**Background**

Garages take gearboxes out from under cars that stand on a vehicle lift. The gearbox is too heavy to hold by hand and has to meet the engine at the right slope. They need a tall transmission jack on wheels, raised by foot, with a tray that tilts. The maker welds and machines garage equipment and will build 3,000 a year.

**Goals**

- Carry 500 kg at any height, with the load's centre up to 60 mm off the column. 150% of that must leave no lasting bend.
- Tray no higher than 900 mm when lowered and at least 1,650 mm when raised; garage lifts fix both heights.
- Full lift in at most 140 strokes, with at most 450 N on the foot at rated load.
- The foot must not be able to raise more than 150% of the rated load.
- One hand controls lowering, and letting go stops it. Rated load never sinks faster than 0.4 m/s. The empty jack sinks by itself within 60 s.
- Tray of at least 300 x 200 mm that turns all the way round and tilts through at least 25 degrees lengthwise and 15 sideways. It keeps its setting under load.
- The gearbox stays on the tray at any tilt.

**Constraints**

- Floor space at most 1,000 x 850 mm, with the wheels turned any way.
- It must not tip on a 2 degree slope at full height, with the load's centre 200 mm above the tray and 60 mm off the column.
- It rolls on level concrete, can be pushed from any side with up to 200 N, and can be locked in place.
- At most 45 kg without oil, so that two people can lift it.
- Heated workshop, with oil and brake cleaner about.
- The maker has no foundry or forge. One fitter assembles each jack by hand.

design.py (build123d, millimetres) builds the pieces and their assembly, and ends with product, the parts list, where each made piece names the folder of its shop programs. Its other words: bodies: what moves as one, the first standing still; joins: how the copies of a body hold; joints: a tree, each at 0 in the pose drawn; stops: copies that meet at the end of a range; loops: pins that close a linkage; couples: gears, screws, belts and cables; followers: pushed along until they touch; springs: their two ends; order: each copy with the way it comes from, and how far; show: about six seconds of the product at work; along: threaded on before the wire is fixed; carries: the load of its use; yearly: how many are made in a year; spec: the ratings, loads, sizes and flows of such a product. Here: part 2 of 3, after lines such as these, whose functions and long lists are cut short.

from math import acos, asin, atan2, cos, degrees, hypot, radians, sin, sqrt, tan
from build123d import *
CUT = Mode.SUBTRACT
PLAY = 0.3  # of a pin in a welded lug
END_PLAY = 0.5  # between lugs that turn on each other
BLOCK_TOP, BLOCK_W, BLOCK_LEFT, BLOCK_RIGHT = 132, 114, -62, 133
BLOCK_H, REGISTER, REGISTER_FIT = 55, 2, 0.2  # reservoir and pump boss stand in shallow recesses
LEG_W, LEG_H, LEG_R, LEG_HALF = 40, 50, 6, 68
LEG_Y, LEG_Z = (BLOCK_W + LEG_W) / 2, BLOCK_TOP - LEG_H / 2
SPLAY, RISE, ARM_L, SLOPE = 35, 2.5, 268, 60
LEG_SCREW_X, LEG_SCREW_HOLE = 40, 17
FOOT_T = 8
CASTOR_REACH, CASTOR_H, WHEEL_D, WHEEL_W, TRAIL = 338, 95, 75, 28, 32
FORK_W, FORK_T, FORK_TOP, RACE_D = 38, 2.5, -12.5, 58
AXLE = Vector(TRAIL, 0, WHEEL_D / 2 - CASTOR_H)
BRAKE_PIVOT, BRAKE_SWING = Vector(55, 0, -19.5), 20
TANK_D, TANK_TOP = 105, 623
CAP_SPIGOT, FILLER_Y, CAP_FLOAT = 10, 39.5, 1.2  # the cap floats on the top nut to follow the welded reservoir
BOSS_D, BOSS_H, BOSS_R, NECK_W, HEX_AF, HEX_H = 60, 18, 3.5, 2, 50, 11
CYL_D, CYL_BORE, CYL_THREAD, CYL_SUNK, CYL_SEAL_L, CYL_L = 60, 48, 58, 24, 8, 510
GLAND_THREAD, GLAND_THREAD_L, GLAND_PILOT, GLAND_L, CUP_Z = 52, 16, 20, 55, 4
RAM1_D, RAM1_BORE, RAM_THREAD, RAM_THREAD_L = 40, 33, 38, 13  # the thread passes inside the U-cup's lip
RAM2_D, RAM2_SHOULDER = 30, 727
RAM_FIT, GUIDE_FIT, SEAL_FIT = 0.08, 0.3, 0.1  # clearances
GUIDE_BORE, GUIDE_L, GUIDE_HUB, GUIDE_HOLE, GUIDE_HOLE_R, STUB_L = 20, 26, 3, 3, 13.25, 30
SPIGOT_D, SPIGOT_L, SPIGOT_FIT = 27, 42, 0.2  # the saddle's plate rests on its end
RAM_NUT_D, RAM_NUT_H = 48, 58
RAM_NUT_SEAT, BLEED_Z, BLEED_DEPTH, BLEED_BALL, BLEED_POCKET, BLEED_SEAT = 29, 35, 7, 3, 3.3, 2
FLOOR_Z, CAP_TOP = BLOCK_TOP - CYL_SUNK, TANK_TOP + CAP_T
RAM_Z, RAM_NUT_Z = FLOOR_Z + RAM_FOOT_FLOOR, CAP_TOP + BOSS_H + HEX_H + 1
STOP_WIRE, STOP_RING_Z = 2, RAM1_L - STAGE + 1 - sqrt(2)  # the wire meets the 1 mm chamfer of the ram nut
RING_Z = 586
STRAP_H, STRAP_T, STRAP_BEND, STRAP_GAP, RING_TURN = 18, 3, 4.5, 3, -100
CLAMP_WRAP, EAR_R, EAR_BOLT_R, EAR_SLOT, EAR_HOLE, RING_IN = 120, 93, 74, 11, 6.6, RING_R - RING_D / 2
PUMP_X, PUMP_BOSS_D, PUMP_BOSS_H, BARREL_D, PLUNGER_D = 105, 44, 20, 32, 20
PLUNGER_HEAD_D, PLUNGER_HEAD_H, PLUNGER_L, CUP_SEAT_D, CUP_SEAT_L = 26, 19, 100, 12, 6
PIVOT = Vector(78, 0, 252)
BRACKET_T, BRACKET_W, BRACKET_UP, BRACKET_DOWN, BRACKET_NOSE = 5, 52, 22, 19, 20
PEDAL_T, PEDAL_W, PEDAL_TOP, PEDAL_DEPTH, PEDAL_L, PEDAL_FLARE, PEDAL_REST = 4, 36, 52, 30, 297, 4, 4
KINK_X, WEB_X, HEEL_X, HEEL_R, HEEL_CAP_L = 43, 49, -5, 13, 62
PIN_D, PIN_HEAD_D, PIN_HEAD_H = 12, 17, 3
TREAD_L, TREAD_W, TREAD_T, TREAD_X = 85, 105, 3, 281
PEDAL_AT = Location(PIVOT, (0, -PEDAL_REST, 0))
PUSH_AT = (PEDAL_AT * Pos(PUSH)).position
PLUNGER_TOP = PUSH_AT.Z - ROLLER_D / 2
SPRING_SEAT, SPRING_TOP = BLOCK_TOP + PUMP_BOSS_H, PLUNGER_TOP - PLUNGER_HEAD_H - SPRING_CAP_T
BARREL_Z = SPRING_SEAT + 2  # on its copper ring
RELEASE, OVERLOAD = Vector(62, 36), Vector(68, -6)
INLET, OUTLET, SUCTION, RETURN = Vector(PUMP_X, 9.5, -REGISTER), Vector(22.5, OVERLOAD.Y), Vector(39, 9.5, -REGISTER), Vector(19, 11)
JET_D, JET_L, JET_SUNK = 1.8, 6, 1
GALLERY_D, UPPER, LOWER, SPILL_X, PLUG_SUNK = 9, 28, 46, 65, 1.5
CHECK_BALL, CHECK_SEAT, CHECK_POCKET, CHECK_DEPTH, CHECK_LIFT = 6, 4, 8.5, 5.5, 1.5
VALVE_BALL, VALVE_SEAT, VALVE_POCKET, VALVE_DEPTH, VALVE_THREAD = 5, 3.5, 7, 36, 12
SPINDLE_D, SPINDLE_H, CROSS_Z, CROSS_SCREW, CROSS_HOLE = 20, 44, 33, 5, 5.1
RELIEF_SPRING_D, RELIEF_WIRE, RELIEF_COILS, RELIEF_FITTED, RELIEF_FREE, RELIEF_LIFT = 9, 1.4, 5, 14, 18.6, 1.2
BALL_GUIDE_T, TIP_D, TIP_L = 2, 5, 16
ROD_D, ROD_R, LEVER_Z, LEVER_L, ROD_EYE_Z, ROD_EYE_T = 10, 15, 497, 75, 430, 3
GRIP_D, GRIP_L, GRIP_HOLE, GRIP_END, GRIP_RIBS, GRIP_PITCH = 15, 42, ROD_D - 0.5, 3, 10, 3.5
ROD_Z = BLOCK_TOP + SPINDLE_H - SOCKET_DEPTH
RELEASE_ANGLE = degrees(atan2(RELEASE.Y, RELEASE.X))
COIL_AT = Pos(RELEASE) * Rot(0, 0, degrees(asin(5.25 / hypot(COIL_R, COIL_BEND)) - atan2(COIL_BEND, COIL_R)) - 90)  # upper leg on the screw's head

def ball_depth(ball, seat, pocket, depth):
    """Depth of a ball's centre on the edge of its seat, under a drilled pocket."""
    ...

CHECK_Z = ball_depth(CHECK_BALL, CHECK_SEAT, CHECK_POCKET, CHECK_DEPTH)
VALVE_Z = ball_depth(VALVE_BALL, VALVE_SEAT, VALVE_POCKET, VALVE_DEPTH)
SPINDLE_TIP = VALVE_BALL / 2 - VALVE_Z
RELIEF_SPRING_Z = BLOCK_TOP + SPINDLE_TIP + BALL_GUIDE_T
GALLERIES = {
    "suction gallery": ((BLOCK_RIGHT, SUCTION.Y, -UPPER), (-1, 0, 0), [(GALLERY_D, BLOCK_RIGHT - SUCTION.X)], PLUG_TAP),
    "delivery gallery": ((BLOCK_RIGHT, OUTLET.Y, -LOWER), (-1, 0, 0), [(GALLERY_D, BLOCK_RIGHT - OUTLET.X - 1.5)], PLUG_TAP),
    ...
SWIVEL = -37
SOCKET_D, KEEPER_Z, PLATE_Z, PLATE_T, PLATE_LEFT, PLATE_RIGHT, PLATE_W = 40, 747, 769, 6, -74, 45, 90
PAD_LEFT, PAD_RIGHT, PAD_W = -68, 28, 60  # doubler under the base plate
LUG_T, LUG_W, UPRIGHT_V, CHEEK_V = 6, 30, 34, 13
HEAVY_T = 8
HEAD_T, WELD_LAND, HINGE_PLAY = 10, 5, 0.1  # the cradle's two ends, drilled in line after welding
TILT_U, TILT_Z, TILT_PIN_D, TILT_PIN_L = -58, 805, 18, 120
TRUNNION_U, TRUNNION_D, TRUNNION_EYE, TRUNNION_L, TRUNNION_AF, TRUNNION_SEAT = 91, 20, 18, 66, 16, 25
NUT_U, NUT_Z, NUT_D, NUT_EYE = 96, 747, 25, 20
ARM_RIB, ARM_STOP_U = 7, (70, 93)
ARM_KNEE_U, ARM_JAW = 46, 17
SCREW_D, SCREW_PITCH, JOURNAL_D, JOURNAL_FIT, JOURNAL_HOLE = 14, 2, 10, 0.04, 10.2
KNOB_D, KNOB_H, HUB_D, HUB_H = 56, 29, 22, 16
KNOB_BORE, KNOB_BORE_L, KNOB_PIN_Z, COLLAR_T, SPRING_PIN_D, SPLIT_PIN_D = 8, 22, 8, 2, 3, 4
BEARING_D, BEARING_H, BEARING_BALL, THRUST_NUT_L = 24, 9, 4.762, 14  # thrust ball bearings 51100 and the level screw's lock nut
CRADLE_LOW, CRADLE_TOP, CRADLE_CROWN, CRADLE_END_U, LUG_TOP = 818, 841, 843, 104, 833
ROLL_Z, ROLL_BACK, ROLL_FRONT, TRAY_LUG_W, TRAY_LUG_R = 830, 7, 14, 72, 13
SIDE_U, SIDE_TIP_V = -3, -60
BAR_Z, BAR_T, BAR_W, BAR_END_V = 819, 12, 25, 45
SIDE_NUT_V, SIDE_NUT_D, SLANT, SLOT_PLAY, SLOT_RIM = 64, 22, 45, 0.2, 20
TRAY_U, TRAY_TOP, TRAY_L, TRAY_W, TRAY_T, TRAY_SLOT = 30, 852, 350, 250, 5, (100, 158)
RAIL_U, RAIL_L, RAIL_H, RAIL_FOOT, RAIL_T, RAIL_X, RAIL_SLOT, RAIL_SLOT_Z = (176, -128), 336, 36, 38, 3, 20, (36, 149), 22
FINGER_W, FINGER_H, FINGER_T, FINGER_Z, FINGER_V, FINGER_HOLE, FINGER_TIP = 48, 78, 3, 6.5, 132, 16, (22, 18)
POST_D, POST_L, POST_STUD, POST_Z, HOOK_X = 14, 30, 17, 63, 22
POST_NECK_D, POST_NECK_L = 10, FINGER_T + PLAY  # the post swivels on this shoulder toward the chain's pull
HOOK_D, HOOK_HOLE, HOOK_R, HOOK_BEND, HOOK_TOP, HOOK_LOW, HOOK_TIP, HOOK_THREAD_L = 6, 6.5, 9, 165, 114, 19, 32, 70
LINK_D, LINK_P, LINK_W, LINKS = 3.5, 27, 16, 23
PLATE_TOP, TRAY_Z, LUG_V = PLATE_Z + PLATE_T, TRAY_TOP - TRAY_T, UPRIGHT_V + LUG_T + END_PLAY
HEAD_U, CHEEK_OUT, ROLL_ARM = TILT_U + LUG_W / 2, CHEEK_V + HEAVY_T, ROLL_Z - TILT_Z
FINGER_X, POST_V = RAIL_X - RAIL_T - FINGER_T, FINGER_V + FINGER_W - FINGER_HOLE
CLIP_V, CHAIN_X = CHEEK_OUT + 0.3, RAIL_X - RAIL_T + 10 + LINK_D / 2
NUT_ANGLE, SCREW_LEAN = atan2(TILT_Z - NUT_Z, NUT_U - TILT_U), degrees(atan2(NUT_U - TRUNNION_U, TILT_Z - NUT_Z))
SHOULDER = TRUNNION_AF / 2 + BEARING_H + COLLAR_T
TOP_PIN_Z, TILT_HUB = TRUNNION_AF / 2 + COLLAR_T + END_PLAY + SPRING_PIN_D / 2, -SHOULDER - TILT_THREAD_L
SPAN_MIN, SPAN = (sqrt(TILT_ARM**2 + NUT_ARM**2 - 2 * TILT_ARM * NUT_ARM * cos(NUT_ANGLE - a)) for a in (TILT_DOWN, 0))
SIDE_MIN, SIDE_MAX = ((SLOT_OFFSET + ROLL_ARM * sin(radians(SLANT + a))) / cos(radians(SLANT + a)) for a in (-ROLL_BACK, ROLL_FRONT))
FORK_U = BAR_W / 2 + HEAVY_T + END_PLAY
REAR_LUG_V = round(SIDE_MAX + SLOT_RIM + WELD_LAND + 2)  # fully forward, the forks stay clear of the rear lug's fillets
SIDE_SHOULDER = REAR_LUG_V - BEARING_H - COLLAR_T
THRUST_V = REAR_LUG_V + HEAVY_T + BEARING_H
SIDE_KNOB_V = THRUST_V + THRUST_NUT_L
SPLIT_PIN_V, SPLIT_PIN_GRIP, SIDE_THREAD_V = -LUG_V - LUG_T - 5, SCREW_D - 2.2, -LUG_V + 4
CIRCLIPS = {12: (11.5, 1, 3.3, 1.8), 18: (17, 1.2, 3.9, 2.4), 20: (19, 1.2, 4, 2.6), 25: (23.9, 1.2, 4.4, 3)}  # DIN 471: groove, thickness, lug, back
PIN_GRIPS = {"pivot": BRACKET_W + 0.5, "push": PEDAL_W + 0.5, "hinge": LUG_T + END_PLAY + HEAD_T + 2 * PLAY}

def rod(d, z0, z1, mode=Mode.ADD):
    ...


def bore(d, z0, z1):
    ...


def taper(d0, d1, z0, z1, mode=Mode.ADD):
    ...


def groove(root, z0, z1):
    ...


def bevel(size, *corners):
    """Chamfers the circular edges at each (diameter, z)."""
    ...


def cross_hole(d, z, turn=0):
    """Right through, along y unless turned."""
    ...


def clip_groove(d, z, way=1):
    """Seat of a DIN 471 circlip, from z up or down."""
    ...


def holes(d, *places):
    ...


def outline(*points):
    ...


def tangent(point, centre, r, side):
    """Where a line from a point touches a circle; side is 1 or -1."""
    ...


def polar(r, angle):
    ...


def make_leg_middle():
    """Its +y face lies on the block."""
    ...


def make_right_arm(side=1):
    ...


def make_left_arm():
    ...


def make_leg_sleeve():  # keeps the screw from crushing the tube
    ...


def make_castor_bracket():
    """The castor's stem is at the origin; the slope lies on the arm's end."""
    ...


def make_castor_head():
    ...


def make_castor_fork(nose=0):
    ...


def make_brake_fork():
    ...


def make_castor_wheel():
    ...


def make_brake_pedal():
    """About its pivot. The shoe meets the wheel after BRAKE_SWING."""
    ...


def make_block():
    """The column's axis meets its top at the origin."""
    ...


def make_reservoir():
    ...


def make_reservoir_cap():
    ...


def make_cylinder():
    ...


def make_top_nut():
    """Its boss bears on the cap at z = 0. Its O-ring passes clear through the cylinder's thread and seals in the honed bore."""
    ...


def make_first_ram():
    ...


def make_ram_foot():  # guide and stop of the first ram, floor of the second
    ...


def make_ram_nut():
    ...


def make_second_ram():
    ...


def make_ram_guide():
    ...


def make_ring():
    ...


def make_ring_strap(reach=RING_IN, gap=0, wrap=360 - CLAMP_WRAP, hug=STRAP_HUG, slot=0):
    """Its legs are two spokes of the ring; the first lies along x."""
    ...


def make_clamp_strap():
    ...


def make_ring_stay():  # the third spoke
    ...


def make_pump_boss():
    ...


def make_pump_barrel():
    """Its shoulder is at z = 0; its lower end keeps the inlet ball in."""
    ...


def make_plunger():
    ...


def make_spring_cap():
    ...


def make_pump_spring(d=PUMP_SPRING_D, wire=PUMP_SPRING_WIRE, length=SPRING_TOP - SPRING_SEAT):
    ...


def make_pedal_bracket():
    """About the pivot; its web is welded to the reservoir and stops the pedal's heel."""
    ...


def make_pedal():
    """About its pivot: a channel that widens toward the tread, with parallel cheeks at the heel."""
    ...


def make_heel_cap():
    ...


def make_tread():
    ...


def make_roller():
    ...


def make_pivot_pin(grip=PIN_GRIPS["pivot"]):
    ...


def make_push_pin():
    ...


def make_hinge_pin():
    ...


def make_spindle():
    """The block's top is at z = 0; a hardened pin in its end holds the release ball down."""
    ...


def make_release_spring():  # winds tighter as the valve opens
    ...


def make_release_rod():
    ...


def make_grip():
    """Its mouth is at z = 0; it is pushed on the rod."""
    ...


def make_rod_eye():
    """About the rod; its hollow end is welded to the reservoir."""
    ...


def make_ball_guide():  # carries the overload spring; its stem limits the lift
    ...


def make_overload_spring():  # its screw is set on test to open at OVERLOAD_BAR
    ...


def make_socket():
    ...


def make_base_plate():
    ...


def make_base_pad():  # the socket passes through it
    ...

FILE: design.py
def make_upright(length=TILT_Z - PLATE_TOP, hole=TILT_PIN_D + PLAY, t=LUG_T):
    """A round-ended lug about its hole, with its foot toward -y."""
    with BuildPart() as lug:
        with BuildSketch():
            with BuildLine():
                Polyline((-LUG_W / 2, 0), (-LUG_W / 2, -length), (LUG_W / 2, -length), (LUG_W / 2, 0))
                CenterArc((0, 0), LUG_W / 2, 0, 180)
            make_face()
            holes(hole, (0, 0))
        extrude(amount=t)
    return lug.part


def make_pivot_lug():
    return make_upright(LUG_TOP - TILT_Z)

def make_front_lug():
    return make_upright(BAR_Z - TILT_Z, SCREW_D + PLAY)


def make_rear_lug():  # closes the guides' ends, and takes the level screw's thrust both ways
    with BuildPart() as lug:
        with BuildSketch():
            Rectangle(BAR_W + 2 * (HEAVY_T + WELD_LAND), 2 * SLOT_RIM)
            holes(JOURNAL_D + PLAY, (0, 0))
        extrude(amount=HEAVY_T)
    return lug.part


def make_nut_guide():
    """About the level screw."""
    front = SIDE_MIN - SLOT_RIM
    with BuildPart() as guide:
        with BuildSketch():
            outline((CHEEK_OUT, CRADLE_TOP - TILT_Z), (CHEEK_OUT, CRADLE_LOW - TILT_Z), (front, 0), (front, -SLOT_RIM), (REAR_LUG_V, -SLOT_RIM), (REAR_LUG_V, SLOT_RIM))
            with Locations(((SIDE_MIN + SIDE_MAX) / 2, 0)):
                SlotOverall(SIDE_MAX - SIDE_MIN + SIDE_NUT_D, SIDE_NUT_D + SLOT_PLAY, mode=CUT)
        extrude(amount=HEAVY_T)
    return guide.part


def make_base_arm():
    """About the nut's hole; its jaws take the plate's edge, the lower one reaches under the pad to the socket, and its level top stops the cradle."""
    root, edge = sqrt((SOCKET_D / 2) ** 2 - CHEEK_V**2) - NUT_U, PLATE_RIGHT - NUT_U
    under, over, peak = PLATE_Z - NUT_Z, PLATE_TOP - NUT_Z + 0.5, (edge, PLATE_TOP + ARM_RIB - NUT_Z)
    inner, outer = ((u - NUT_U, PLATE_TOP - NUT_Z) for u in ARM_STOP_U)
    knee, step = (ARM_KNEE_U - NUT_U, under - ARM_JAW), PAD_RIGHT + PLAY - NUT_U
    with BuildPart() as arm:
        with BuildSketch():
            outline((step, under), (step, under - PLATE_T), (root, under - PLATE_T), (root, knee[1]), knee, tangent(knee, (0, 0), NUT_EYE, 1), tangent(outer, (0, 0), NUT_EYE, -1),
                    outer, inner, peak, (step, peak[1]), (step, over), (edge, over), (edge, under))
            Circle(NUT_EYE)
            holes(NUT_D + PLAY, (0, 0))
        extrude(amount=HEAVY_T)
    return arm.part


def make_cradle_cheek():
    """About the trunnion's hole; the notch takes the screw bar."""
    left, right = HEAD_U + HEAD_T - TRUNNION_U, CRADLE_END_U + HEAD_T - TRUNNION_U
    low, top = CRADLE_LOW - TILT_Z, CRADLE_TOP - TILT_Z
    knee = (-34, low)
    with BuildPart() as cheek:
        with BuildSketch():
            outline((left, top), (left, low), knee, tangent(knee, (0, 0), TRUNNION_EYE, 1), tangent((right, low), (0, 0), TRUNNION_EYE, -1), (right, low), (right, top))
            Circle(TRUNNION_EYE)
            holes(TRUNNION_D + PLAY, (0, 0))
            with Locations((SIDE_U - TRUNNION_U, BAR_Z + BAR_T - TILT_Z)):
                Rectangle(BAR_W + 0.5, 2 * BAR_T, align=(Align.CENTER, Align.MAX), mode=CUT)
        extrude(amount=HEAVY_T)
    return cheek.part


def make_cradle_head():  # about the tray's hinge
    half, low, top, crown = LUG_V + LUG_T + WELD_LAND, CRADLE_LOW - 6 - ROLL_Z, CRADLE_TOP - ROLL_Z, CRADLE_CROWN - ROLL_Z
    with BuildPart() as head:
        with BuildSketch():
            outline((0, low), (half, low), (half, LUG_TOP - ROLL_Z), (CHEEK_OUT, top), (CHEEK_V, crown), (0, crown))
            mirror(about=Plane.YZ)
            holes(PIN_D + HINGE_PLAY, (0, 0))
        extrude(amount=HEAD_T)
    return head.part


def make_cradle_end():
    with BuildPart() as end:
        with BuildSketch():
            Rectangle(2 * CHEEK_V, 2 * (CRADLE_CROWN - ROLL_Z))
            holes(PIN_D + HINGE_PLAY, (0, 0))
        extrude(amount=HEAD_T)
    return end.part


def make_screw_bar():  # carries the front lug and the nut's guides
    with BuildPart() as bar:
        with Locations((0, -LUG_V - LUG_T, 0)):
            Box(BAR_W, LUG_V + LUG_T + BAR_END_V, BAR_T, align=(Align.CENTER, Align.MIN, Align.MIN))
    return bar.part


def make_tray():
    with BuildPart() as tray:
        with BuildSketch():
            RectangleRounded(TRAY_L, TRAY_W, 3)
            with GridLocations(sum(TRAY_SLOT), 0, 2, 1):
                SlotCenterToCenter(TRAY_SLOT[1] - TRAY_SLOT[0] + 1, 9, mode=CUT)
        extrude(amount=TRAY_T)
    return tray.part


def make_tray_lug():
    top = TRAY_Z - ROLL_Z
    tip = (TRAY_LUG_W / 2, top - 4)
    with BuildPart() as lug:
        with BuildSketch():
            outline((0, 0), tangent(tip, (0, 0), TRAY_LUG_R, -1), tip, (tip[0], top), (0, top))
            mirror(about=Plane.YZ)
            Circle(TRAY_LUG_R)
            holes(PIN_D + HINGE_PLAY, (0, 0))
        extrude(amount=LUG_T)
    return lug.part


def make_tray_fork():  # about the tray's hinge; its slot is 1 longer at each end than the nut's travel
    top = TRAY_Z - ROLL_Z
    high, low = (Vector(v, -ROLL_ARM).rotate(Axis.Z, -a) + polar(more, SLANT - 90) for v, a, more in ((SIDE_MIN, -ROLL_BACK, -1), (SIDE_MAX, ROLL_FRONT, 1)))
    with BuildPart() as fork:
        with BuildSketch():
            outline((high.X - SLOT_RIM, top), (high.X - SLOT_RIM, high.Y), (high.X, high.Y), (low.X, low.Y), (low.X + SLOT_RIM, low.Y), (low.X + SLOT_RIM, top))
            SlotCenterPoint((high + low) / 2, low, 2 * SLOT_RIM)
            SlotCenterPoint((high + low) / 2, low, SIDE_NUT_D + SLOT_PLAY, mode=CUT)
        extrude(amount=HEAVY_T)
    return fork.part


def make_tilt_pin(d=TILT_PIN_D, length=TILT_PIN_L, clip=LUG_V + LUG_T + 0.3):
    with BuildPart() as pin:
        rod(d, -length / 2, length / 2)
        for side in (-1, 1):
            clip_groove(d, side * clip, side)
        bevel(0.8, (d, -length / 2), (d, length / 2))
    return pin.part


def make_trunnion():
    with BuildPart() as trunnion:
        add(make_tilt_pin(TRUNNION_D, TRUNNION_L, CLIP_V))
        for side in (-1, 1):  # seats of the bearing and the collar
            with Locations((0, side * (TRUNNION_AF / 2 + 5), 0)):
                Box(2 * TRUNNION_D, 10, TRUNNION_SEAT, mode=CUT)
        cross_hole(JOURNAL_HOLE, 0)
    return trunnion.part


def make_tilt_nut():
    with BuildPart() as nut:
        add(make_tilt_pin(NUT_D, TRUNNION_L, CLIP_V))
        cross_hole(SCREW_D, 0)
    return nut.part


def make_side_nut():  # slides in through the four slots, and the screw keeps it there
    end = FORK_U + HEAVY_T
    with BuildPart() as nut:
        rod(SIDE_NUT_D, -end, end)
        bevel(0.5, (SIDE_NUT_D, -end), (SIDE_NUT_D, end))
        cross_hole(SCREW_D, 0)
    return nut.part


def make_tilt_screw():
    """The trunnion's axis is at z = 0; the knob is at the lower end."""
    end = TILT_HUB - KNOB_BORE_L + 1
    with BuildPart() as screw:
        rod(SCREW_D, TILT_HUB, -SHOULDER)
        rod(JOURNAL_D - JOURNAL_FIT, -SHOULDER, TOP_PIN_Z + 5)
        rod(KNOB_BORE, end, TILT_HUB)
        bevel(1.2, (SCREW_D, TILT_HUB))
        bevel(0.5, (KNOB_BORE, end), (JOURNAL_D - JOURNAL_FIT, TOP_PIN_Z + 5))
        cross_hole(SPRING_PIN_D, TOP_PIN_Z, 90)
        cross_hole(SPRING_PIN_D, TILT_HUB - KNOB_PIN_Z)
    return screw.part


def make_side_screw():
    """Its z is the saddle's v."""
    end = SIDE_KNOB_V + KNOB_BORE_L - 1
    with BuildPart() as screw:
        rod(SCREW_D, SIDE_TIP_V, SIDE_SHOULDER)
        rod(JOURNAL_D, SIDE_SHOULDER, SIDE_KNOB_V)
        rod(KNOB_BORE, SIDE_KNOB_V, end)
        bevel(0.5, (KNOB_BORE, end), (JOURNAL_D, SIDE_KNOB_V), (SCREW_D, SIDE_TIP_V))
        cross_hole(SPLIT_PIN_D, SPLIT_PIN_V)
        cross_hole(SPRING_PIN_D, SIDE_KNOB_V + KNOB_PIN_Z)
    return screw.part


def make_rail():
    """About its eye bolt; the upright leg is toward +x."""
    with BuildPart() as rail:
        with BuildSketch(Plane.XZ):
            with BuildLine():
                FilletPolyline((RAIL_X - RAIL_FOOT, RAIL_T / 2), (RAIL_X - RAIL_T / 2, RAIL_T / 2), (RAIL_X - RAIL_T / 2, RAIL_H), radius=1.5 * RAIL_T)
            trace(line_width=RAIL_T)
        extrude(amount=RAIL_L / 2, both=True)
        bore(9, 0, RAIL_T)
        with BuildSketch(Plane.YZ):
            with Locations((-sum(RAIL_SLOT) / 2, RAIL_SLOT_Z), (sum(RAIL_SLOT) / 2, RAIL_SLOT_Z)):
                SlotCenterToCenter(RAIL_SLOT[1] - RAIL_SLOT[0], 10)
        extrude(amount=RAIL_X, mode=CUT)
    return rail.part

def make_finger():
    with BuildPart() as finger:
        with BuildSketch() as flat:
            outline((0, 0), (FINGER_W, 0), (FINGER_W, FINGER_H), (FINGER_TIP[0], FINGER_H), (0, FINGER_H - FINGER_TIP[1]))
            fillet(flat.vertices(), 1.5)
            holes(8.5, (FINGER_HOLE, RAIL_SLOT_Z - FINGER_Z))
            holes(POST_NECK_D + PLAY, (FINGER_W - FINGER_HOLE, POST_Z - FINGER_Z))
        extrude(amount=FINGER_T)
    return finger.part

def make_post():
    with BuildPart() as post:
        rod(POST_D, 0, POST_L)
        rod(POST_NECK_D, -POST_NECK_L, 0)
        rod(8, -POST_STUD, -POST_NECK_L)
        groove(6.3, -POST_NECK_L - 2.5, -POST_NECK_L)
        bevel(0.8, (POST_D, POST_L), (8, -POST_STUD))
        cross_hole(HOOK_HOLE, HOOK_X)
    return post.part


def make_hook():
    """Its shank is the z axis, at the heights of the rail."""
    with BuildPart() as hook:
        with BuildLine(Plane.XZ):
            Line((0, HOOK_TOP), (0, HOOK_LOW))
            bow = CenterArc((HOOK_R, HOOK_LOW), HOOK_R, 180, HOOK_BEND)
            Line(bow @ 1, bow @ 1 + bow % 1 * HOOK_TIP)
        with BuildSketch(Plane.XY.offset(HOOK_TOP)):
            Circle(HOOK_D / 2)
        sweep()
    return hook.part


# ---- bought parts, to their standards' sizes
def make_chain():
    """Hangs from the bolt on one finger to the hook on the other, in the rail's coordinates."""
    r = (LINK_W - LINK_D) / 2
    with BuildPart() as link:
        with BuildSketch(mode=Mode.PRIVATE) as path:
            SlotOverall(LINK_P + LINK_D, 2 * r)
        with BuildSketch(Plane.YZ):
            with Locations((r, 0)):
                Circle(LINK_D / 2)
        sweep(path=path.wire())
    start, end = Vector(CHAIN_X, POST_V, POST_Z), Vector(RAIL_X - RAIL_T + HOOK_X + HOOK_R, -POST_V, HOOK_LOW - HOOK_R)
    pitch = LINK_P - 0.3
    lengths = [LINK_P - 4.02] + [pitch] * (LINKS - 2) + [LINK_P - HOOK_D / 2 - 0.02]
    pull, lowest, drift = 5, LINKS / 2, 0
    for _ in range(400):  # a hanging chain: the slope grows from link to link
        ways = [Vector(drift * pull * (0 < i < LINKS - 1), -pull, i - lowest + (i - lowest) ** 3 / 60).normalized() for i in range(LINKS)]
        miss = sum((way * length for way, length in zip(ways, lengths)), start) - end
        pull, lowest, drift = pull + miss.Y / 80, lowest + miss.Z / 150, drift - miss.X / 900
    links, at = [], start
    for i, (way, length) in enumerate(zip(ways, lengths)):
        middle = at + way * (length - LINK_P / 2 if i == 0 else LINK_P / 2 if i == LINKS - 1 else length / 2)
        flat = way.cross(Vector(1, 0, 0))
        links.append(Plane(middle, way, flat if i % 2 else flat.cross(way)).location * link.part.solid())
        at += way * length
    return Part(links)


def hex_body(af, z0, z1):
    prism = Solid.extrude(Face(Wire.make_polygon([(*polar(af / sqrt(3), 60 * i), z0) for i in range(6)])), (0, 0, z1 - z0))
    blank = Solid.make_cylinder(af * 0.58, z1 - z0, Plane.XY.offset(z0))
    add(prism & blank.chamfer(af * 0.075, None, blank.edges().filter_by(GeomType.CIRCLE)))


def hex_socket(af, top, depth):
    add(Solid.extrude(Face(Wire.make_polygon([(*polar(af / sqrt(3), 60 * i), top) for i in range(6)])), (0, 0, -depth)), mode=CUT)


def make_washer(hole, d, t, split_width=0):
    with BuildPart() as washer:
        rod(d, 0, t)
        bore(hole, 0, t)
        if split_width:
            with Locations(Location((d / 2, 0, t / 2), (30, 0, 0))):
                Box(d / 2, split_width, 4 * t, mode=CUT)
    return washer.part


def make_nut(d, af, h):
    with BuildPart() as nut:
        hex_body(af, 0, h)
        bore(d, 0, h)
    return nut.part


def make_lock_nut(d, af, h, top):
    with BuildPart() as nut:
        hex_body(af, 0, h)
        taper(0.94 * af, 0.8 * af, h, top)
        bore(d, 0, top)
    return nut.part


def make_housing_washer(hole=JOURNAL_D + 1, outside=BEARING_D):
    """A thrust bearing stands on this washer's back, at z = 0."""
    with BuildPart() as washer:
        rod(outside, 0, (BEARING_H - 0.55 * BEARING_BALL) / 2)
        bore(hole, 0, BEARING_H)
        fillet(washer.edges().filter_by(GeomType.CIRCLE).group_by(Axis.Z)[0], 0.3)
        with Locations((0, 0, BEARING_H / 2 + 0.02 * BEARING_BALL - 0.02)):
            Torus((JOURNAL_D + BEARING_D) / 4, 0.52 * BEARING_BALL, mode=CUT)
    return washer.part


def make_shaft_washer():
    return Location((0, 0, BEARING_H), (180, 0, 0)) * make_housing_washer(JOURNAL_D, BEARING_D - 0.2)


def make_bearing_balls():
    circle, cage = (JOURNAL_D + BEARING_D) / 2, 0.35 * BEARING_BALL
    with BuildPart() as balls:
        rod(circle + 1.16 * BEARING_BALL, -cage / 2, cage / 2)
        bore(circle - 1.16 * BEARING_BALL, -cage, cage)
        with PolarLocations(circle / 2, 10):
            Sphere(BEARING_BALL / 2)
    return Pos(0, 0, BEARING_H / 2) * balls.part


def make_dome_nut():
    with BuildPart() as nut:
        hex_body(18, 0, 9.6)
        rod(17.1, 9.6, 15.45)
        with Locations((0, 0, 15.45)):
            Sphere(8.55)
        bore(12, 0, 14.4)
    return nut.part


def make_bolt(d, length, af, h):
    with BuildPart() as bolt:
        hex_body(af, 0, h)
        rod(d, -length, 0)
        bevel(0.6, (d, -length))
    return bolt.part


def make_socket_screw(d, length, head, h, key, rounding):
    with BuildPart() as screw:
        rod(head, 0, h)
        fillet(screw.edges().sort_by(Axis.Z)[-1], rounding)
        rod(d, -length, 0)
        bevel(0.6, (d, -length))
        hex_socket(key, h, 0.55 * h)
    return screw.part


def make_set_screw(d, length, key):
    with BuildPart() as screw:
        rod(d, -length, 0)
        bevel(0.6, (d, -length))
        hex_socket(key, 0, 0.4 * length)
    return screw.part


def make_jet():
    with BuildPart() as jet:
        add(make_set_screw(6, JET_L, 3))
        bore(JET_D, -JET_L, 0)
    return jet.part


def make_breather():
    with BuildPart() as plug:
        hex_body(13, 0, 7)
        rod(10, -9, 0)
        bore(3, -9, 5)
        cross_hole(2, 3.5)
    return plug.part


def make_strainer():
    with BuildPart() as strainer:
        rod(8, -8, 0)
        hex_body(9, 0, 16)
        bore(5.5, -8, 15)
        for z in (4, 8, 12):
            cross_hole(3, z)
    return strainer.part


def make_eye_bolt():
    with BuildPart() as bolt:
        rod(8, -20, 0)
        bevel(0.6, (8, -20))
        rod(16, 0, 5)
        with Locations(Location((0, 0, 19), (90, 0, 0))):
            Torus(13, 3)
    return bolt.part


def make_knob():
    with BuildPart() as knob:
        with BuildSketch(Plane.XY.offset(HUB_H)) as star:
            Circle(KNOB_D / 2)
            with PolarLocations(KNOB_D * 0.55, 8):
                Circle(KNOB_D * 0.125, mode=CUT)
            fillet(star.vertices(), 3)
        extrude(amount=KNOB_H - HUB_H)
        fillet(knob.edges().group_by(Axis.Z)[-1], 1.5)
        rod(HUB_D, 0, HUB_H)
        bore(KNOB_BORE, 0, KNOB_BORE_L)
        cross_hole(SPRING_PIN_D, KNOB_PIN_Z)
    return knob.part


def make_circlip(d):
    root, t, lug, back = CIRCLIPS[d]
    with BuildPart() as clip:
        with BuildSketch():
            with Locations((0, 0.2 * back)):
                Circle(root / 2 + 0.8 * back)
            Rectangle(11, root, align=(Align.CENTER, Align.MAX))
            Circle(root / 2 + lug, mode=Mode.INTERSECT)
            Circle(root / 2, mode=CUT)
            Rectangle(3.5, root, align=(Align.CENTER, Align.MAX), mode=CUT)
            with PolarLocations((root + lug) / 2, 2, -90 - 420 / root, 1680 / root):
                Circle(0.85, mode=CUT)
        extrude(amount=t)
    return clip.part


def make_spring_pin(length, d=SPRING_PIN_D):
    with BuildPart() as pin:
        rod(d, -length, 0)
        chamfer(pin.edges().filter_by(GeomType.CIRCLE), 0.6, 0.3)
        bore(0.6 * d, -length, 0)
        Box(0.12 * d, d, length, align=(Align.CENTER, Align.MAX, Align.MAX), mode=CUT)
    return pin.part


def make_split_pin(d=3.6, gap=0.036, eye_r=1.79, eye_z=4.45, spread=60):
    """Half-round wire folded to an eye; it is driven home, and its legs are opened tight behind the level screw."""
    neck = (eye_z**2 + gap**2 - eye_r**2) / (2 * (eye_r - gap))
    x, z = (neck + gap) * eye_r / (neck + eye_r), neck * eye_z / (neck + eye_r)
    with BuildPart() as pin:
        for side, length in ((1, 29), (-1, 25)):
            with BuildSketch() as wire:
                Circle(d / 2)
                with Locations((side * (gap - d), 0)):
                    Rectangle(2 * d, 2 * d, mode=CUT)
            with BuildLine(Plane.XZ) as leg:
                Line((side * gap, 0), (side * gap, -SPLIT_PIN_GRIP))
                knee = TangentArc((side * gap, -SPLIT_PIN_GRIP), (side * (gap + d - polar(d, spread)[0]), -SPLIT_PIN_GRIP - polar(d, spread)[1]), tangent=(0, -1))
                Line(knee @ 1, knee @ 1 + knee % 1 * (length - SPLIT_PIN_GRIP - knee.length))
            sweep(wire.sketch, path=leg.line)
        with BuildLine(Plane.XZ) as eye:
            foot = TangentArc((-gap, 0), (-x, z), tangent=(0, 1))
            bow = TangentArc((-x, z), (x, z), tangent=foot % 1)
            TangentArc((x, z), (gap, 0), tangent=bow % 1)
        sweep(wire.sketch, path=eye.line)
    return pin.part


def make_o_ring(d, cord, angle=360):
    with BuildPart() as ring:
        Torus((d + cord) / 2, cord / 2, major_angle=angle)
    return ring.part


def make_u_cup(d, outer, h):
    """Its heel is at z = 0; its lips open upward, and are squeezed 12% between rod and groove."""
    r, w = d / 2, (outer - d) / 2
    with BuildPart() as seal:
        with BuildSketch(Plane.XZ):
            half = [(0, 0.55), (0.2, 1), (0.44, 1), (0.57, 0.82), (0.45, 0.4), (0.48, 0.06), (0.43, 0)]
            outline(*[(r + w * (0.5 - x), h * z) for x, z in half], *[(r + w * (0.5 + x), h * z) for x, z in half[:0:-1]])
        revolve(axis=Axis.Z)
    return seal.part


def make_dowel(d, length):
    with BuildPart() as dowel:
        rod(d, 0, length)
        bevel(0.4, (d, 0))
    return dowel.part


def make_ball(d):
    with BuildPart() as ball:
        Sphere(d / 2)
    return ball.part


# ---- places
def facing(at, way):
    """Turns a piece's z along x or y."""
    return Location(at, {"+x": (0, 90, 0), "-x": (0, -90, 0), "+y": (-90, 0, 0), "-y": (90, 0, 0), "-z": (180, 0, 0)}[way])


def up(z):
    return Pos(0, 0, z)


def across(u, v, z, turn=0):
    """A plate of the saddle, drawn in u and z, with its thickness toward -v."""
    return SADDLE * facing((u, v, z), "-y") * Rot(0, 0, turn)


def along(u, v, z):
    """A plate of the saddle, drawn in v and z, with its thickness toward +u."""
    return SADDLE * Plane((u, v, z), (0, 1, 0), (1, 0, 0)).location


SADDLE, BLOCK = Rot(0, 0, SWIVEL), up(BLOCK_TOP)
LEGS = [Rot(0, 0, turn) * Pos(0, -LEG_Y, LEG_Z) for turn in (0, 180)]
ARMS = [leg * Pos(side * LEG_HALF, 0, 0) * Rot(0, 0, -90 + side * (90 - SPLAY)) for leg in LEGS for side in (1, -1)]  # front right, front left, rear left, rear right
FEET = [arm * Pos(CASTOR_REACH, 0, CASTOR_H - LEG_Z) for arm in ARMS]
CASTORS = [Location(foot.position, (0, 0, turn)) for foot, turn in zip(FEET, (-35, 225, 125, 45))]
BRAKED, PLAIN = CASTORS[::3], CASTORS[1:3]
LEG_SCREWS = [leg * facing((side * LEG_SCREW_X, -LEG_W / 2, 0), "-y") for leg in LEGS for side in (-1, 1)]
RING = up(RING_Z) * Rot(0, 0, RING_TURN + CLAMP_WRAP / 2)
EARS = [RING * facing((EAR_BOLT_R, 0, 0), "-y"), RING * Rot(0, 0, -CLAMP_WRAP) * facing((EAR_BOLT_R, 0, 0), "+y")]
PUMP, SPINDLE = Pos(PUMP_X, 0, 0), BLOCK * Pos(RELEASE)
PLUNGER_END = PUMP * up(PLUNGER_TOP - PLUNGER_L) * Rot(180, 0, 0)
BLEED = facing((0, RAM_NUT_D / 2 - ball_depth(BLEED_BALL, BLEED_SEAT, BLEED_POCKET, BLEED_DEPTH), RAM_NUT_Z + BLEED_Z), "+y")
TILT_SCREW = SADDLE * Location((TRUNNION_U, 0, TILT_Z), (0, -SCREW_LEAN, 0))
TILT_NUT = TILT_SCREW * up(-SPAN)
SIDE_SCREW, SIDE_NUT = SADDLE * facing((SIDE_U, 0, TILT_Z), "+y"), SADDLE * facing((SIDE_U, SIDE_NUT_V, TILT_Z), "+x")
KNOBS = [TILT_SCREW * facing((0, 0, TILT_HUB), "-z"), SIDE_SCREW * up(SIDE_KNOB_V)]
BEARINGS = [TILT_SCREW * facing((0, 0, -TRUNNION_AF / 2), "-z"), SIDE_SCREW * facing((0, 0, REAR_LUG_V), "-z"), SIDE_SCREW * up(REAR_LUG_V + HEAVY_T)]
HINGE_PINS = [SADDLE * facing((HEAD_U - END_PLAY - LUG_T - PLAY, 0, ROLL_Z), "-x"), SADDLE * facing((CRADLE_END_U + HEAD_T + END_PLAY + LUG_T + PLAY, 0, ROLL_Z), "+x")]
PIVOT_PIN, PUSH_PIN = facing(PIVOT - (0, BRACKET_W / 2, 0), "-y"), facing(PUSH_AT - (0, PEDAL_W / 2, 0), "-y")
RAILS = [SADDLE * Location((u, 0, TRAY_TOP), (0, 0, turn)) for u, turn in zip(RAIL_U, (0, 180))]
FINGER_BOLTS = [rail * facing((RAIL_X, side * (FINGER_V + FINGER_HOLE), RAIL_SLOT_Z), "+x") for rail in RAILS for side in (1, -1)]
CHAIN_BOLTS, POSTS = ([rail * facing((RAIL_X - RAIL_T, side * POST_V, POST_Z), "+x") for rail in RAILS] for side in (1, -1))
HOOKS = [rail * Pos(RAIL_X - RAIL_T + HOOK_X, -POST_V, 0) for rail in RAILS]
FLIP = Rot(180, 0, 0)

if __name__ == "__main__":
    leg_middle, right_arm, left_arm, leg_sleeve, castor_bracket = make_leg_middle(), make_right_arm(), make_left_arm(), make_leg_sleeve(), make_castor_bracket()
    head, fork, brake_fork, wheel, brake_pedal = make_castor_head(), make_castor_fork(), make_brake_fork(), make_castor_wheel(), make_brake_pedal()
    upright, base_arm, pivot_lug, cheek = make_upright(), make_base_arm(), make_pivot_lug(), make_cradle_cheek()
    tray_lug, tray_fork, nut_guide, hinge_pin, knob = make_tray_lug(), make_tray_fork(), make_nut_guide(), make_hinge_pin(), make_knob()
    rail, finger, post, hook, chain, eye_bolt = make_rail(), make_finger(), make_post(), make_hook(), make_chain(), make_eye_bolt()
    washer8, washer10, washer12, washer16 = make_washer(8.4, 16, 1.6), make_washer(10.5, 20, 2), make_washer(13, 24, 2.5), make_washer(17, 30, 3)
    nut6, nut8, nut12, bolt8 = make_nut(6, 10, 5.2), make_nut(8, 13, 6.8), make_nut(12, 18, 10.8), make_bolt(8, 25, 13, 5.3)
    housing_washer, balls, shaft_washer = make_housing_washer(), make_bearing_balls(), make_shaft_washer()
    plug, clip = make_set_screw(10, 8, 5), {d: make_circlip(d) for d in CIRCLIPS}
    assembly = Compound(children=[
        BLOCK * make_block(),  # Block-1
        *[at * leg_middle for at in LEGS],  # Leg middle
        *[at * Rot(0, -RISE, 0) * right_arm for at in ARMS[::2]],  # Right arm
        *[at * Rot(0, -RISE, 0) * left_arm for at in ARMS[1::2]],  # Left arm
        *[at * up(-LEG_W) * leg_sleeve for at in LEG_SCREWS],  # Leg sleeve
        *[at * castor_bracket for at in FEET],  # Castor bracket
        *[at * washer16 for at in LEG_SCREWS],  # Leg washer
        *[at * up(3) * make_washer(16.2, 27.4, 3.5, 0.7) for at in LEG_SCREWS],  # Leg lock washer
        *[at * up(6.5) * make_socket_screw(16, 65, 24, 16, 14, 1.5) for at in LEG_SCREWS],  # Leg screw
        *[at * head for at in PLAIN],  # Castor head
        *[at * fork for at in PLAIN],  # Castor fork
        *[at * facing(AXLE, "+y") * wheel for at in PLAIN],  # Castor wheel
        *[at * head for at in BRAKED],  # Brake castor head
        *[at * up(FORK_TOP + 0.3) * make_washer(RACE_D - 12, RACE_D + 2, 3.2) for at in BRAKED],  # Brake castor seal
        *[at * brake_fork for at in BRAKED],  # Brake castor fork
        *[at * facing(AXLE, "+y") * wheel for at in BRAKED],  # Brake castor wheel
        *[at * Pos(BRAKE_PIVOT) * brake_pedal for at in BRAKED],  # Brake castor pedal
        *[at * up(FOOT_T) * washer12 for at in FEET],  # Castor washer
        *[at * up(FOOT_T + 2.5) * make_washer(12.2, 21.1, 2.5, 0.6) for at in FEET],  # Castor lock washer
        *[at * up(FOOT_T + 5) * nut12 for at in FEET],  # Castor nut
        BLOCK * make_reservoir(),  # Reservoir-1
        BLOCK * PUMP * make_pump_boss(),  # Pump boss-1
        Pos(PIVOT) * make_pedal_bracket(),  # Pedal bracket-1
        Pos(RELEASE) * up(ROD_EYE_Z) * Rot(0, 0, RELEASE_ANGLE) * make_rod_eye(),  # Rod eye-1
        *[BLOCK * Plane(at, z_dir=-Vector(way)).location * up(-PLUG_SUNK) * plug for at, way, _, _ in GALLERIES.values()],  # Gallery plug
        BLOCK * Pos(SUCTION) * make_strainer(),  # Strainer-1
        Pos(RETURN) * up(FLOOR_Z - JET_SUNK) * make_jet(),  # Lowering jet-1
        Pos(INLET) * up(BLOCK_TOP - CHECK_Z) * make_ball(CHECK_BALL),  # Inlet ball-1

        Pos(OUTLET) * up(FLOOR_Z - CHECK_Z) * make_ball(CHECK_BALL),  # Outlet ball-1
        SPINDLE * up(-VALVE_Z) * make_ball(VALVE_BALL),  # Release ball-1
        BLOCK * Pos(OVERLOAD) * up(-VALVE_Z) * make_ball(VALVE_BALL),  # Overload ball-1

        Pos(OVERLOAD) * up(RELIEF_SPRING_Z) * make_ball_guide(),  # Ball guide-1
        Pos(OVERLOAD) * up(RELIEF_SPRING_Z) * make_overload_spring(),  # Overload spring-1
        Pos(OVERLOAD) * up(RELIEF_SPRING_Z + RELIEF_FITTED + 30) * make_set_screw(12, 30, 6),  # Overload screw-1
        BLOCK * Pos(OVERLOAD) * make_washer(12.2, 16, 1.5),  # Overload seal-1
        BLOCK * Pos(OVERLOAD) * up(1.5) * make_dome_nut(),  # Overload cap-1
        SPINDLE * make_spindle(),  # Spindle-1
        SPINDLE * up(SPINDLE_TIP) * make_dowel(TIP_D, TIP_L),  # Spindle tip-1
        SPINDLE * up(-4.5) * make_o_ring(10.5, 2),  # Spindle O-ring-1
        BLOCK * COIL_AT * make_release_spring(),  # Release spring-1
        Pos(RELEASE) * up(ROD_Z) * make_release_rod(),  # Release rod-1
        SPINDLE * facing((0, -SPINDLE_D / 2, CROSS_Z), "-y") * make_socket_screw(5, 20, 8.5, 5, 4, 0.5),  # Cross screw-1
        Pos(RELEASE) * facing((LEVER_L + GRIP_END - GRIP_L, 0, LEVER_Z), "+x") * make_grip(),  # Grip-1
        up(FLOOR_Z) * make_cylinder(),  # Cylinder-1
        up(BLOCK_TOP - REGISTER - CYL_SEAL_L / 2) * make_o_ring(56, 2),  # Cylinder O-ring-1
        up(TANK_TOP) * make_reservoir_cap(),  # Reservoir cap-1
        up(TANK_TOP - CAP_SPIGOT / 2) * make_o_ring(95, 3),  # Cap O-ring-1
        up(CAP_TOP - 0.75) * make_o_ring(53, 2),  # Neck O-ring-1
        Pos(0, FILLER_Y, CAP_TOP) * make_washer(10.2, 13.5, 1),  # Filler seal-1
        Pos(0, FILLER_Y, CAP_TOP + 1) * make_breather(),  # Filler plug-1
        up(CAP_TOP) * make_top_nut(),  # Top nut-1
        up(CAP_TOP - GLAND_L + 6) * make_o_ring(44, 2),  # Top nut O-ring-1
        up(CAP_TOP + CUP_Z + 8) * FLIP * make_u_cup(RAM1_D - RAM_FIT, RAM1_D + 10, 7),  # First U-cup-1
        up(CAP_TOP + BOSS_H + HEX_H - 5.5) * make_u_cup(RAM1_D - RAM_FIT, RAM1_D + 6, 3.8),  # First wiper-1
        up(RAM_Z) * make_first_ram(),  # First ram-1
        up(FLOOR_Z) * make_ram_foot(),  # Ram foot-1
        up(RAM_NUT_Z) * make_ram_nut(),  # Ram nut-1
        up(RAM_NUT_Z + 5) * make_o_ring(39.5, 2),  # Ram nut O-ring-1
        up(RAM_NUT_Z + 49) * FLIP * make_u_cup(RAM2_D - RAM_FIT, RAM2_D + 10, 7),  # Second U-cup-1
        up(RAM_NUT_Z + RAM_NUT_H - 5.5) * make_u_cup(RAM2_D - RAM_FIT, RAM2_D + 6, 3.8),  # Second wiper-1
        BLEED * make_ball(BLEED_BALL),  # Bleed ball-1
        BLEED * up(BLEED_BALL / 2 + 5) * make_set_screw(4, 5, 2),  # Bleed screw-1
        up(RAM_Z) * make_second_ram(),  # Second ram-1
        up(RAM_Z + STOP_RING_Z) * make_o_ring(RAM2_D - STOP_WIRE, STOP_WIRE, 345),  # Stop ring-1
        up(RAM_Z + STUB_L - GUIDE_L) * make_ram_guide(),  # Ram guide-1
        up(RAM_Z + STUB_L - GUIDE_L - 1.35) * clip[20],  # Guide circlip-1
        RING * make_ring(),  # Ring-1
        RING * make_ring_strap(),  # Ring strap-1
        RING * Rot(0, 0, 180 - CLAMP_WRAP / 2) * facing((RING_IN, 0, 0), "-y") * make_ring_stay(),  # Ring stay-1
        RING * Rot(0, 0, -CLAMP_WRAP) * make_clamp_strap(),  # Clamp strap-1
        *[at * up(-STRAP_T) * FLIP * make_bolt(6, 20, 10, 4) for at in EARS],  # Clamp bolt
        *[at * up(STRAP_GAP + STRAP_T) * nut6 for at in EARS],  # Clamp nut
        PUMP * up(SPRING_SEAT) * make_washer(27.2, 32, 2),  # Barrel seal-1
        PUMP * up(BARREL_Z) * make_pump_barrel(),  # Pump barrel-1
        PUMP * up(SPRING_SEAT) * make_pump_spring(),  # Pump spring-1
        PUMP * up(SPRING_TOP) * make_spring_cap(),  # Spring cap-1
        PUMP * up(PLUNGER_TOP) * make_plunger(),  # Plunger-1
        PLUNGER_END * up(-CUP_SEAT_L) * make_u_cup(CUP_SEAT_D, PLUNGER_D, 5),  # Pump U-cup-1
        PLUNGER_END * make_washer(6.4, 18, 1.6),  # Cup washer-1
        PLUNGER_END * up(1.6) * make_socket_screw(6, 12, 10.5, 3.3, 4, 2.8),  # Cup screw-1
        PEDAL_AT * make_pedal(),  # Pedal-1
        PEDAL_AT * Pos(HEEL_X + HEEL_CAP_L / 2, 0, PEDAL_TOP) * make_heel_cap(),  # Heel cap-1
        PEDAL_AT * Pos(TREAD_X, 0, PEDAL_TOP) * make_tread(),  # Tread-1
        facing(PUSH_AT, "-y") * make_roller(),  # Roller-1
        PUSH_PIN * make_push_pin(),  # Push pin-1
        PUSH_PIN * up(-PIN_GRIPS["push"] - 1.05) * clip[12],  # Pin circlip-1
        PIVOT_PIN * make_pivot_pin(),  # Pivot pin-1
        PIVOT_PIN * up(-PIN_GRIPS["pivot"] - 1.05) * clip[12],  # Pin circlip-2
        *[facing(PIVOT, way) * up(PEDAL_W / 2 + 0.25) * washer12 for way in ("-y", "+y")],  # Pedal washer
        SADDLE * up(RAM2_SHOULDER) * make_socket(),  # Socket-1
        SADDLE * facing((-SPIGOT_D / 2 + 1.7 - 16, 0, KEEPER_Z), "-x") * make_socket_screw(6, 16, 12, 4.6, 3, 2.5),  # Socket screw-1
        SADDLE * up(PLATE_Z) * make_base_plate(),  # Base plate-1
        SADDLE * up(PLATE_Z - PLATE_T) * make_base_pad(),  # Base pad-1
        *[across(TILT_U, v, TILT_Z) * upright for v in (-UPRIGHT_V, UPRIGHT_V + LUG_T)],  # Upright
        *[across(NUT_U, v, NUT_Z) * base_arm for v in (-CHEEK_V, CHEEK_OUT)],  # Base arm
        across(TILT_U, 0, TILT_Z) * make_tilt_pin(),  # Tilt pin-1
        *[SADDLE * facing((TILT_U, 0, TILT_Z), way) * up(LUG_V + LUG_T + 0.35) * clip[18] for way in ("-y", "+y")],  # Tilt circlip
        *[across(TILT_U, v, TILT_Z, 180) * pivot_lug for v in (-LUG_V, LUG_V + LUG_T)],  # Pivot lug
        along(HEAD_U, 0, ROLL_Z) * make_cradle_head(),  # Cradle head-1
        *[across(TRUNNION_U, v, TILT_Z) * cheek for v in (-CHEEK_V, CHEEK_OUT)],  # Cradle cheek
        along(CRADLE_END_U, 0, ROLL_Z) * make_cradle_end(),  # Cradle end-1
        SADDLE * Pos(SIDE_U, 0, BAR_Z) * make_screw_bar(),  # Screw bar-1
        across(SIDE_U, -LUG_V, TILT_Z, 180) * make_front_lug(),  # Front lug-1
        *[along(SIDE_U + u, 0, TILT_Z) * nut_guide for u in (-BAR_W / 2 - HEAVY_T, BAR_W / 2)],  # Nut guide
        across(SIDE_U, REAR_LUG_V + HEAVY_T, TILT_Z) * make_rear_lug(),  # Rear lug-1
        TILT_SCREW * Rot(90, 0, 0) * make_trunnion(),  # Trunnion-1
        *[TILT_SCREW * facing((0, 0, 0), way) * up(CLIP_V + 0.05) * clip[20] for way in ("-y", "+y")],  # Trunnion circlip
        TILT_NUT * Rot(90, 0, 0) * make_tilt_nut(),  # Tilt nut-1
        *[TILT_NUT * facing((0, 0, 0), way) * up(CLIP_V + 0.05) * clip[25] for way in ("-y", "+y")],  # Nut circlip
        TILT_SCREW * make_tilt_screw(),  # Tilt screw-1
        *[TILT_SCREW * up(z) * washer10 for z in (-SHOULDER, (TRUNNION_AF + END_PLAY) / 2)],  # Collar
        TILT_SCREW * facing((8, 0, TOP_PIN_Z), "+x") * make_spring_pin(16),  # Screw pin-1
        SIDE_SCREW * make_side_screw(),  # Side screw-1
        SIDE_SCREW * up(SIDE_SHOULDER) * washer10,  # Collar-3
        *[at * housing_washer for at in BEARINGS],  # Bearing housing washer
        *[at * balls for at in BEARINGS],  # Bearing balls
        *[at * shaft_washer for at in BEARINGS],  # Bearing shaft washer
        SIDE_SCREW * up(THRUST_V) * make_lock_nut(10, 16, 8.4, 11.4),  # Thrust nut-1
        SIDE_SCREW * up(SPLIT_PIN_V + 2.2) * make_washer(15, 28, 2.5),  # Tip washer-1
        SIDE_SCREW * facing((0, -SPLIT_PIN_GRIP / 2, SPLIT_PIN_V), "-y") * make_split_pin(),  # Split pin-1
        SIDE_NUT * make_side_nut(),  # Side nut-1
        *[at * knob for at in KNOBS],  # Knob
        *[at * facing((0, HUB_D / 2, KNOB_PIN_Z), "+y") * make_spring_pin(HUB_D) for at in KNOBS],  # Knob pin
        SADDLE * Pos(TRAY_U, 0, TRAY_Z) * make_tray(),  # Tray-1
        *[along(u, 0, ROLL_Z) * tray_lug for u in (HEAD_U - END_PLAY - LUG_T, CRADLE_END_U + HEAD_T + END_PLAY)],  # Tray lug
        *[along(SIDE_U + u, 0, ROLL_Z) * tray_fork for u in (-FORK_U - HEAVY_T, FORK_U)],  # Tray fork
        *[at * hinge_pin for at in HINGE_PINS],  # Hinge pin
        *[at * up(-PIN_GRIPS["hinge"] - 1.05) * clip[12] for at in HINGE_PINS],  # Pin circlip
        *[at * rail for at in RAILS],  # Rail
        *[at * up(RAIL_T) * Rot(0, 0, 35) * eye_bolt for at in RAILS],  # Eye bolt
        *[at * up(-TRAY_T) * FLIP * washer8 for at in RAILS],  # Rail washer
        *[at * up(-TRAY_T - 1.6) * FLIP * nut8 for at in RAILS],  # Rail nut
        *[at * Plane((FINGER_X + FINGER_T * (side < 0), side * FINGER_V, FINGER_Z), (0, side, 0), (side, 0, 0)).location * finger for at in RAILS for side in (1, -1)],  # Finger
        *[at * up(1.6) * bolt8 for at in FINGER_BOLTS],  # Finger bolt
        *[at * up(z) * washer8 for at in FINGER_BOLTS for z in (0, -RAIL_T - FINGER_T - 1.6)],  # Finger washer
        *[at * up(-RAIL_T - FINGER_T - 1.6) * FLIP * nut8 for at in FINGER_BOLTS],  # Finger nut
        *[at * Rot(0, 0, 90) * post for at in POSTS],  # Post
        *[at * up(-POST_NECK_L) * FLIP * washer8 for at in POSTS],  # Post washer
        *[at * up(-POST_NECK_L - 1.6) * FLIP * make_lock_nut(8, 13, 6.8, 9.2) for at in POSTS],  # Post nut
        *[at * hook for at in HOOKS],  # Hook
        *[at * up(POST_Z + POST_D / 2) * nut6 for at in HOOKS],  # Hook nut
        *[at * chain for at in RAILS],  # Chain
        *[at * up(10 + LINK_D) * make_socket_screw(8, 25, 14, 4.4, 5, 3.7) for at in CHAIN_BOLTS],  # Chain bolt

        *[at * up(z) * washer8 for at in CHAIN_BOLTS for z in (0, 8.4)],  # Chain washer
        *[place * nut8 for at in CHAIN_BOLTS for place in (at * up(1.6), at * up(-FINGER_T) * FLIP)],  # Chain nut
    ])


# ---- the product
S235, S355, C45, FREE_CUTTING, IRON, SPRING_STEEL = "mild steel S235", "structural steel S355", "steel C45", "free-cutting steel 11SMnPb30", "cast iron", "spring steel"
BLUE, BLACK, ZINC, OILED = "#0f66d0 paint", "#1d1d20 paint", "zinc steel", "steel, oiled"
CASTOR, BRAKE_CASTOR = "swivel castor 75 x 28, iron wheel, M12 x 25 stem, 250 kg", "swivel castor 75 x 28, iron wheel, M12 x 25 stem, brake, 250 kg"


def thread(male, d, pitch, z0, z1, way=None):
    ends = [[0, 0, z0], [0, 0, z1]] if way is None else [[0, z0, way], [0, z1, way]]
    return {"male": male, "d": d, "pitch": pitch, "from": ends[0], "to": ends[1]}
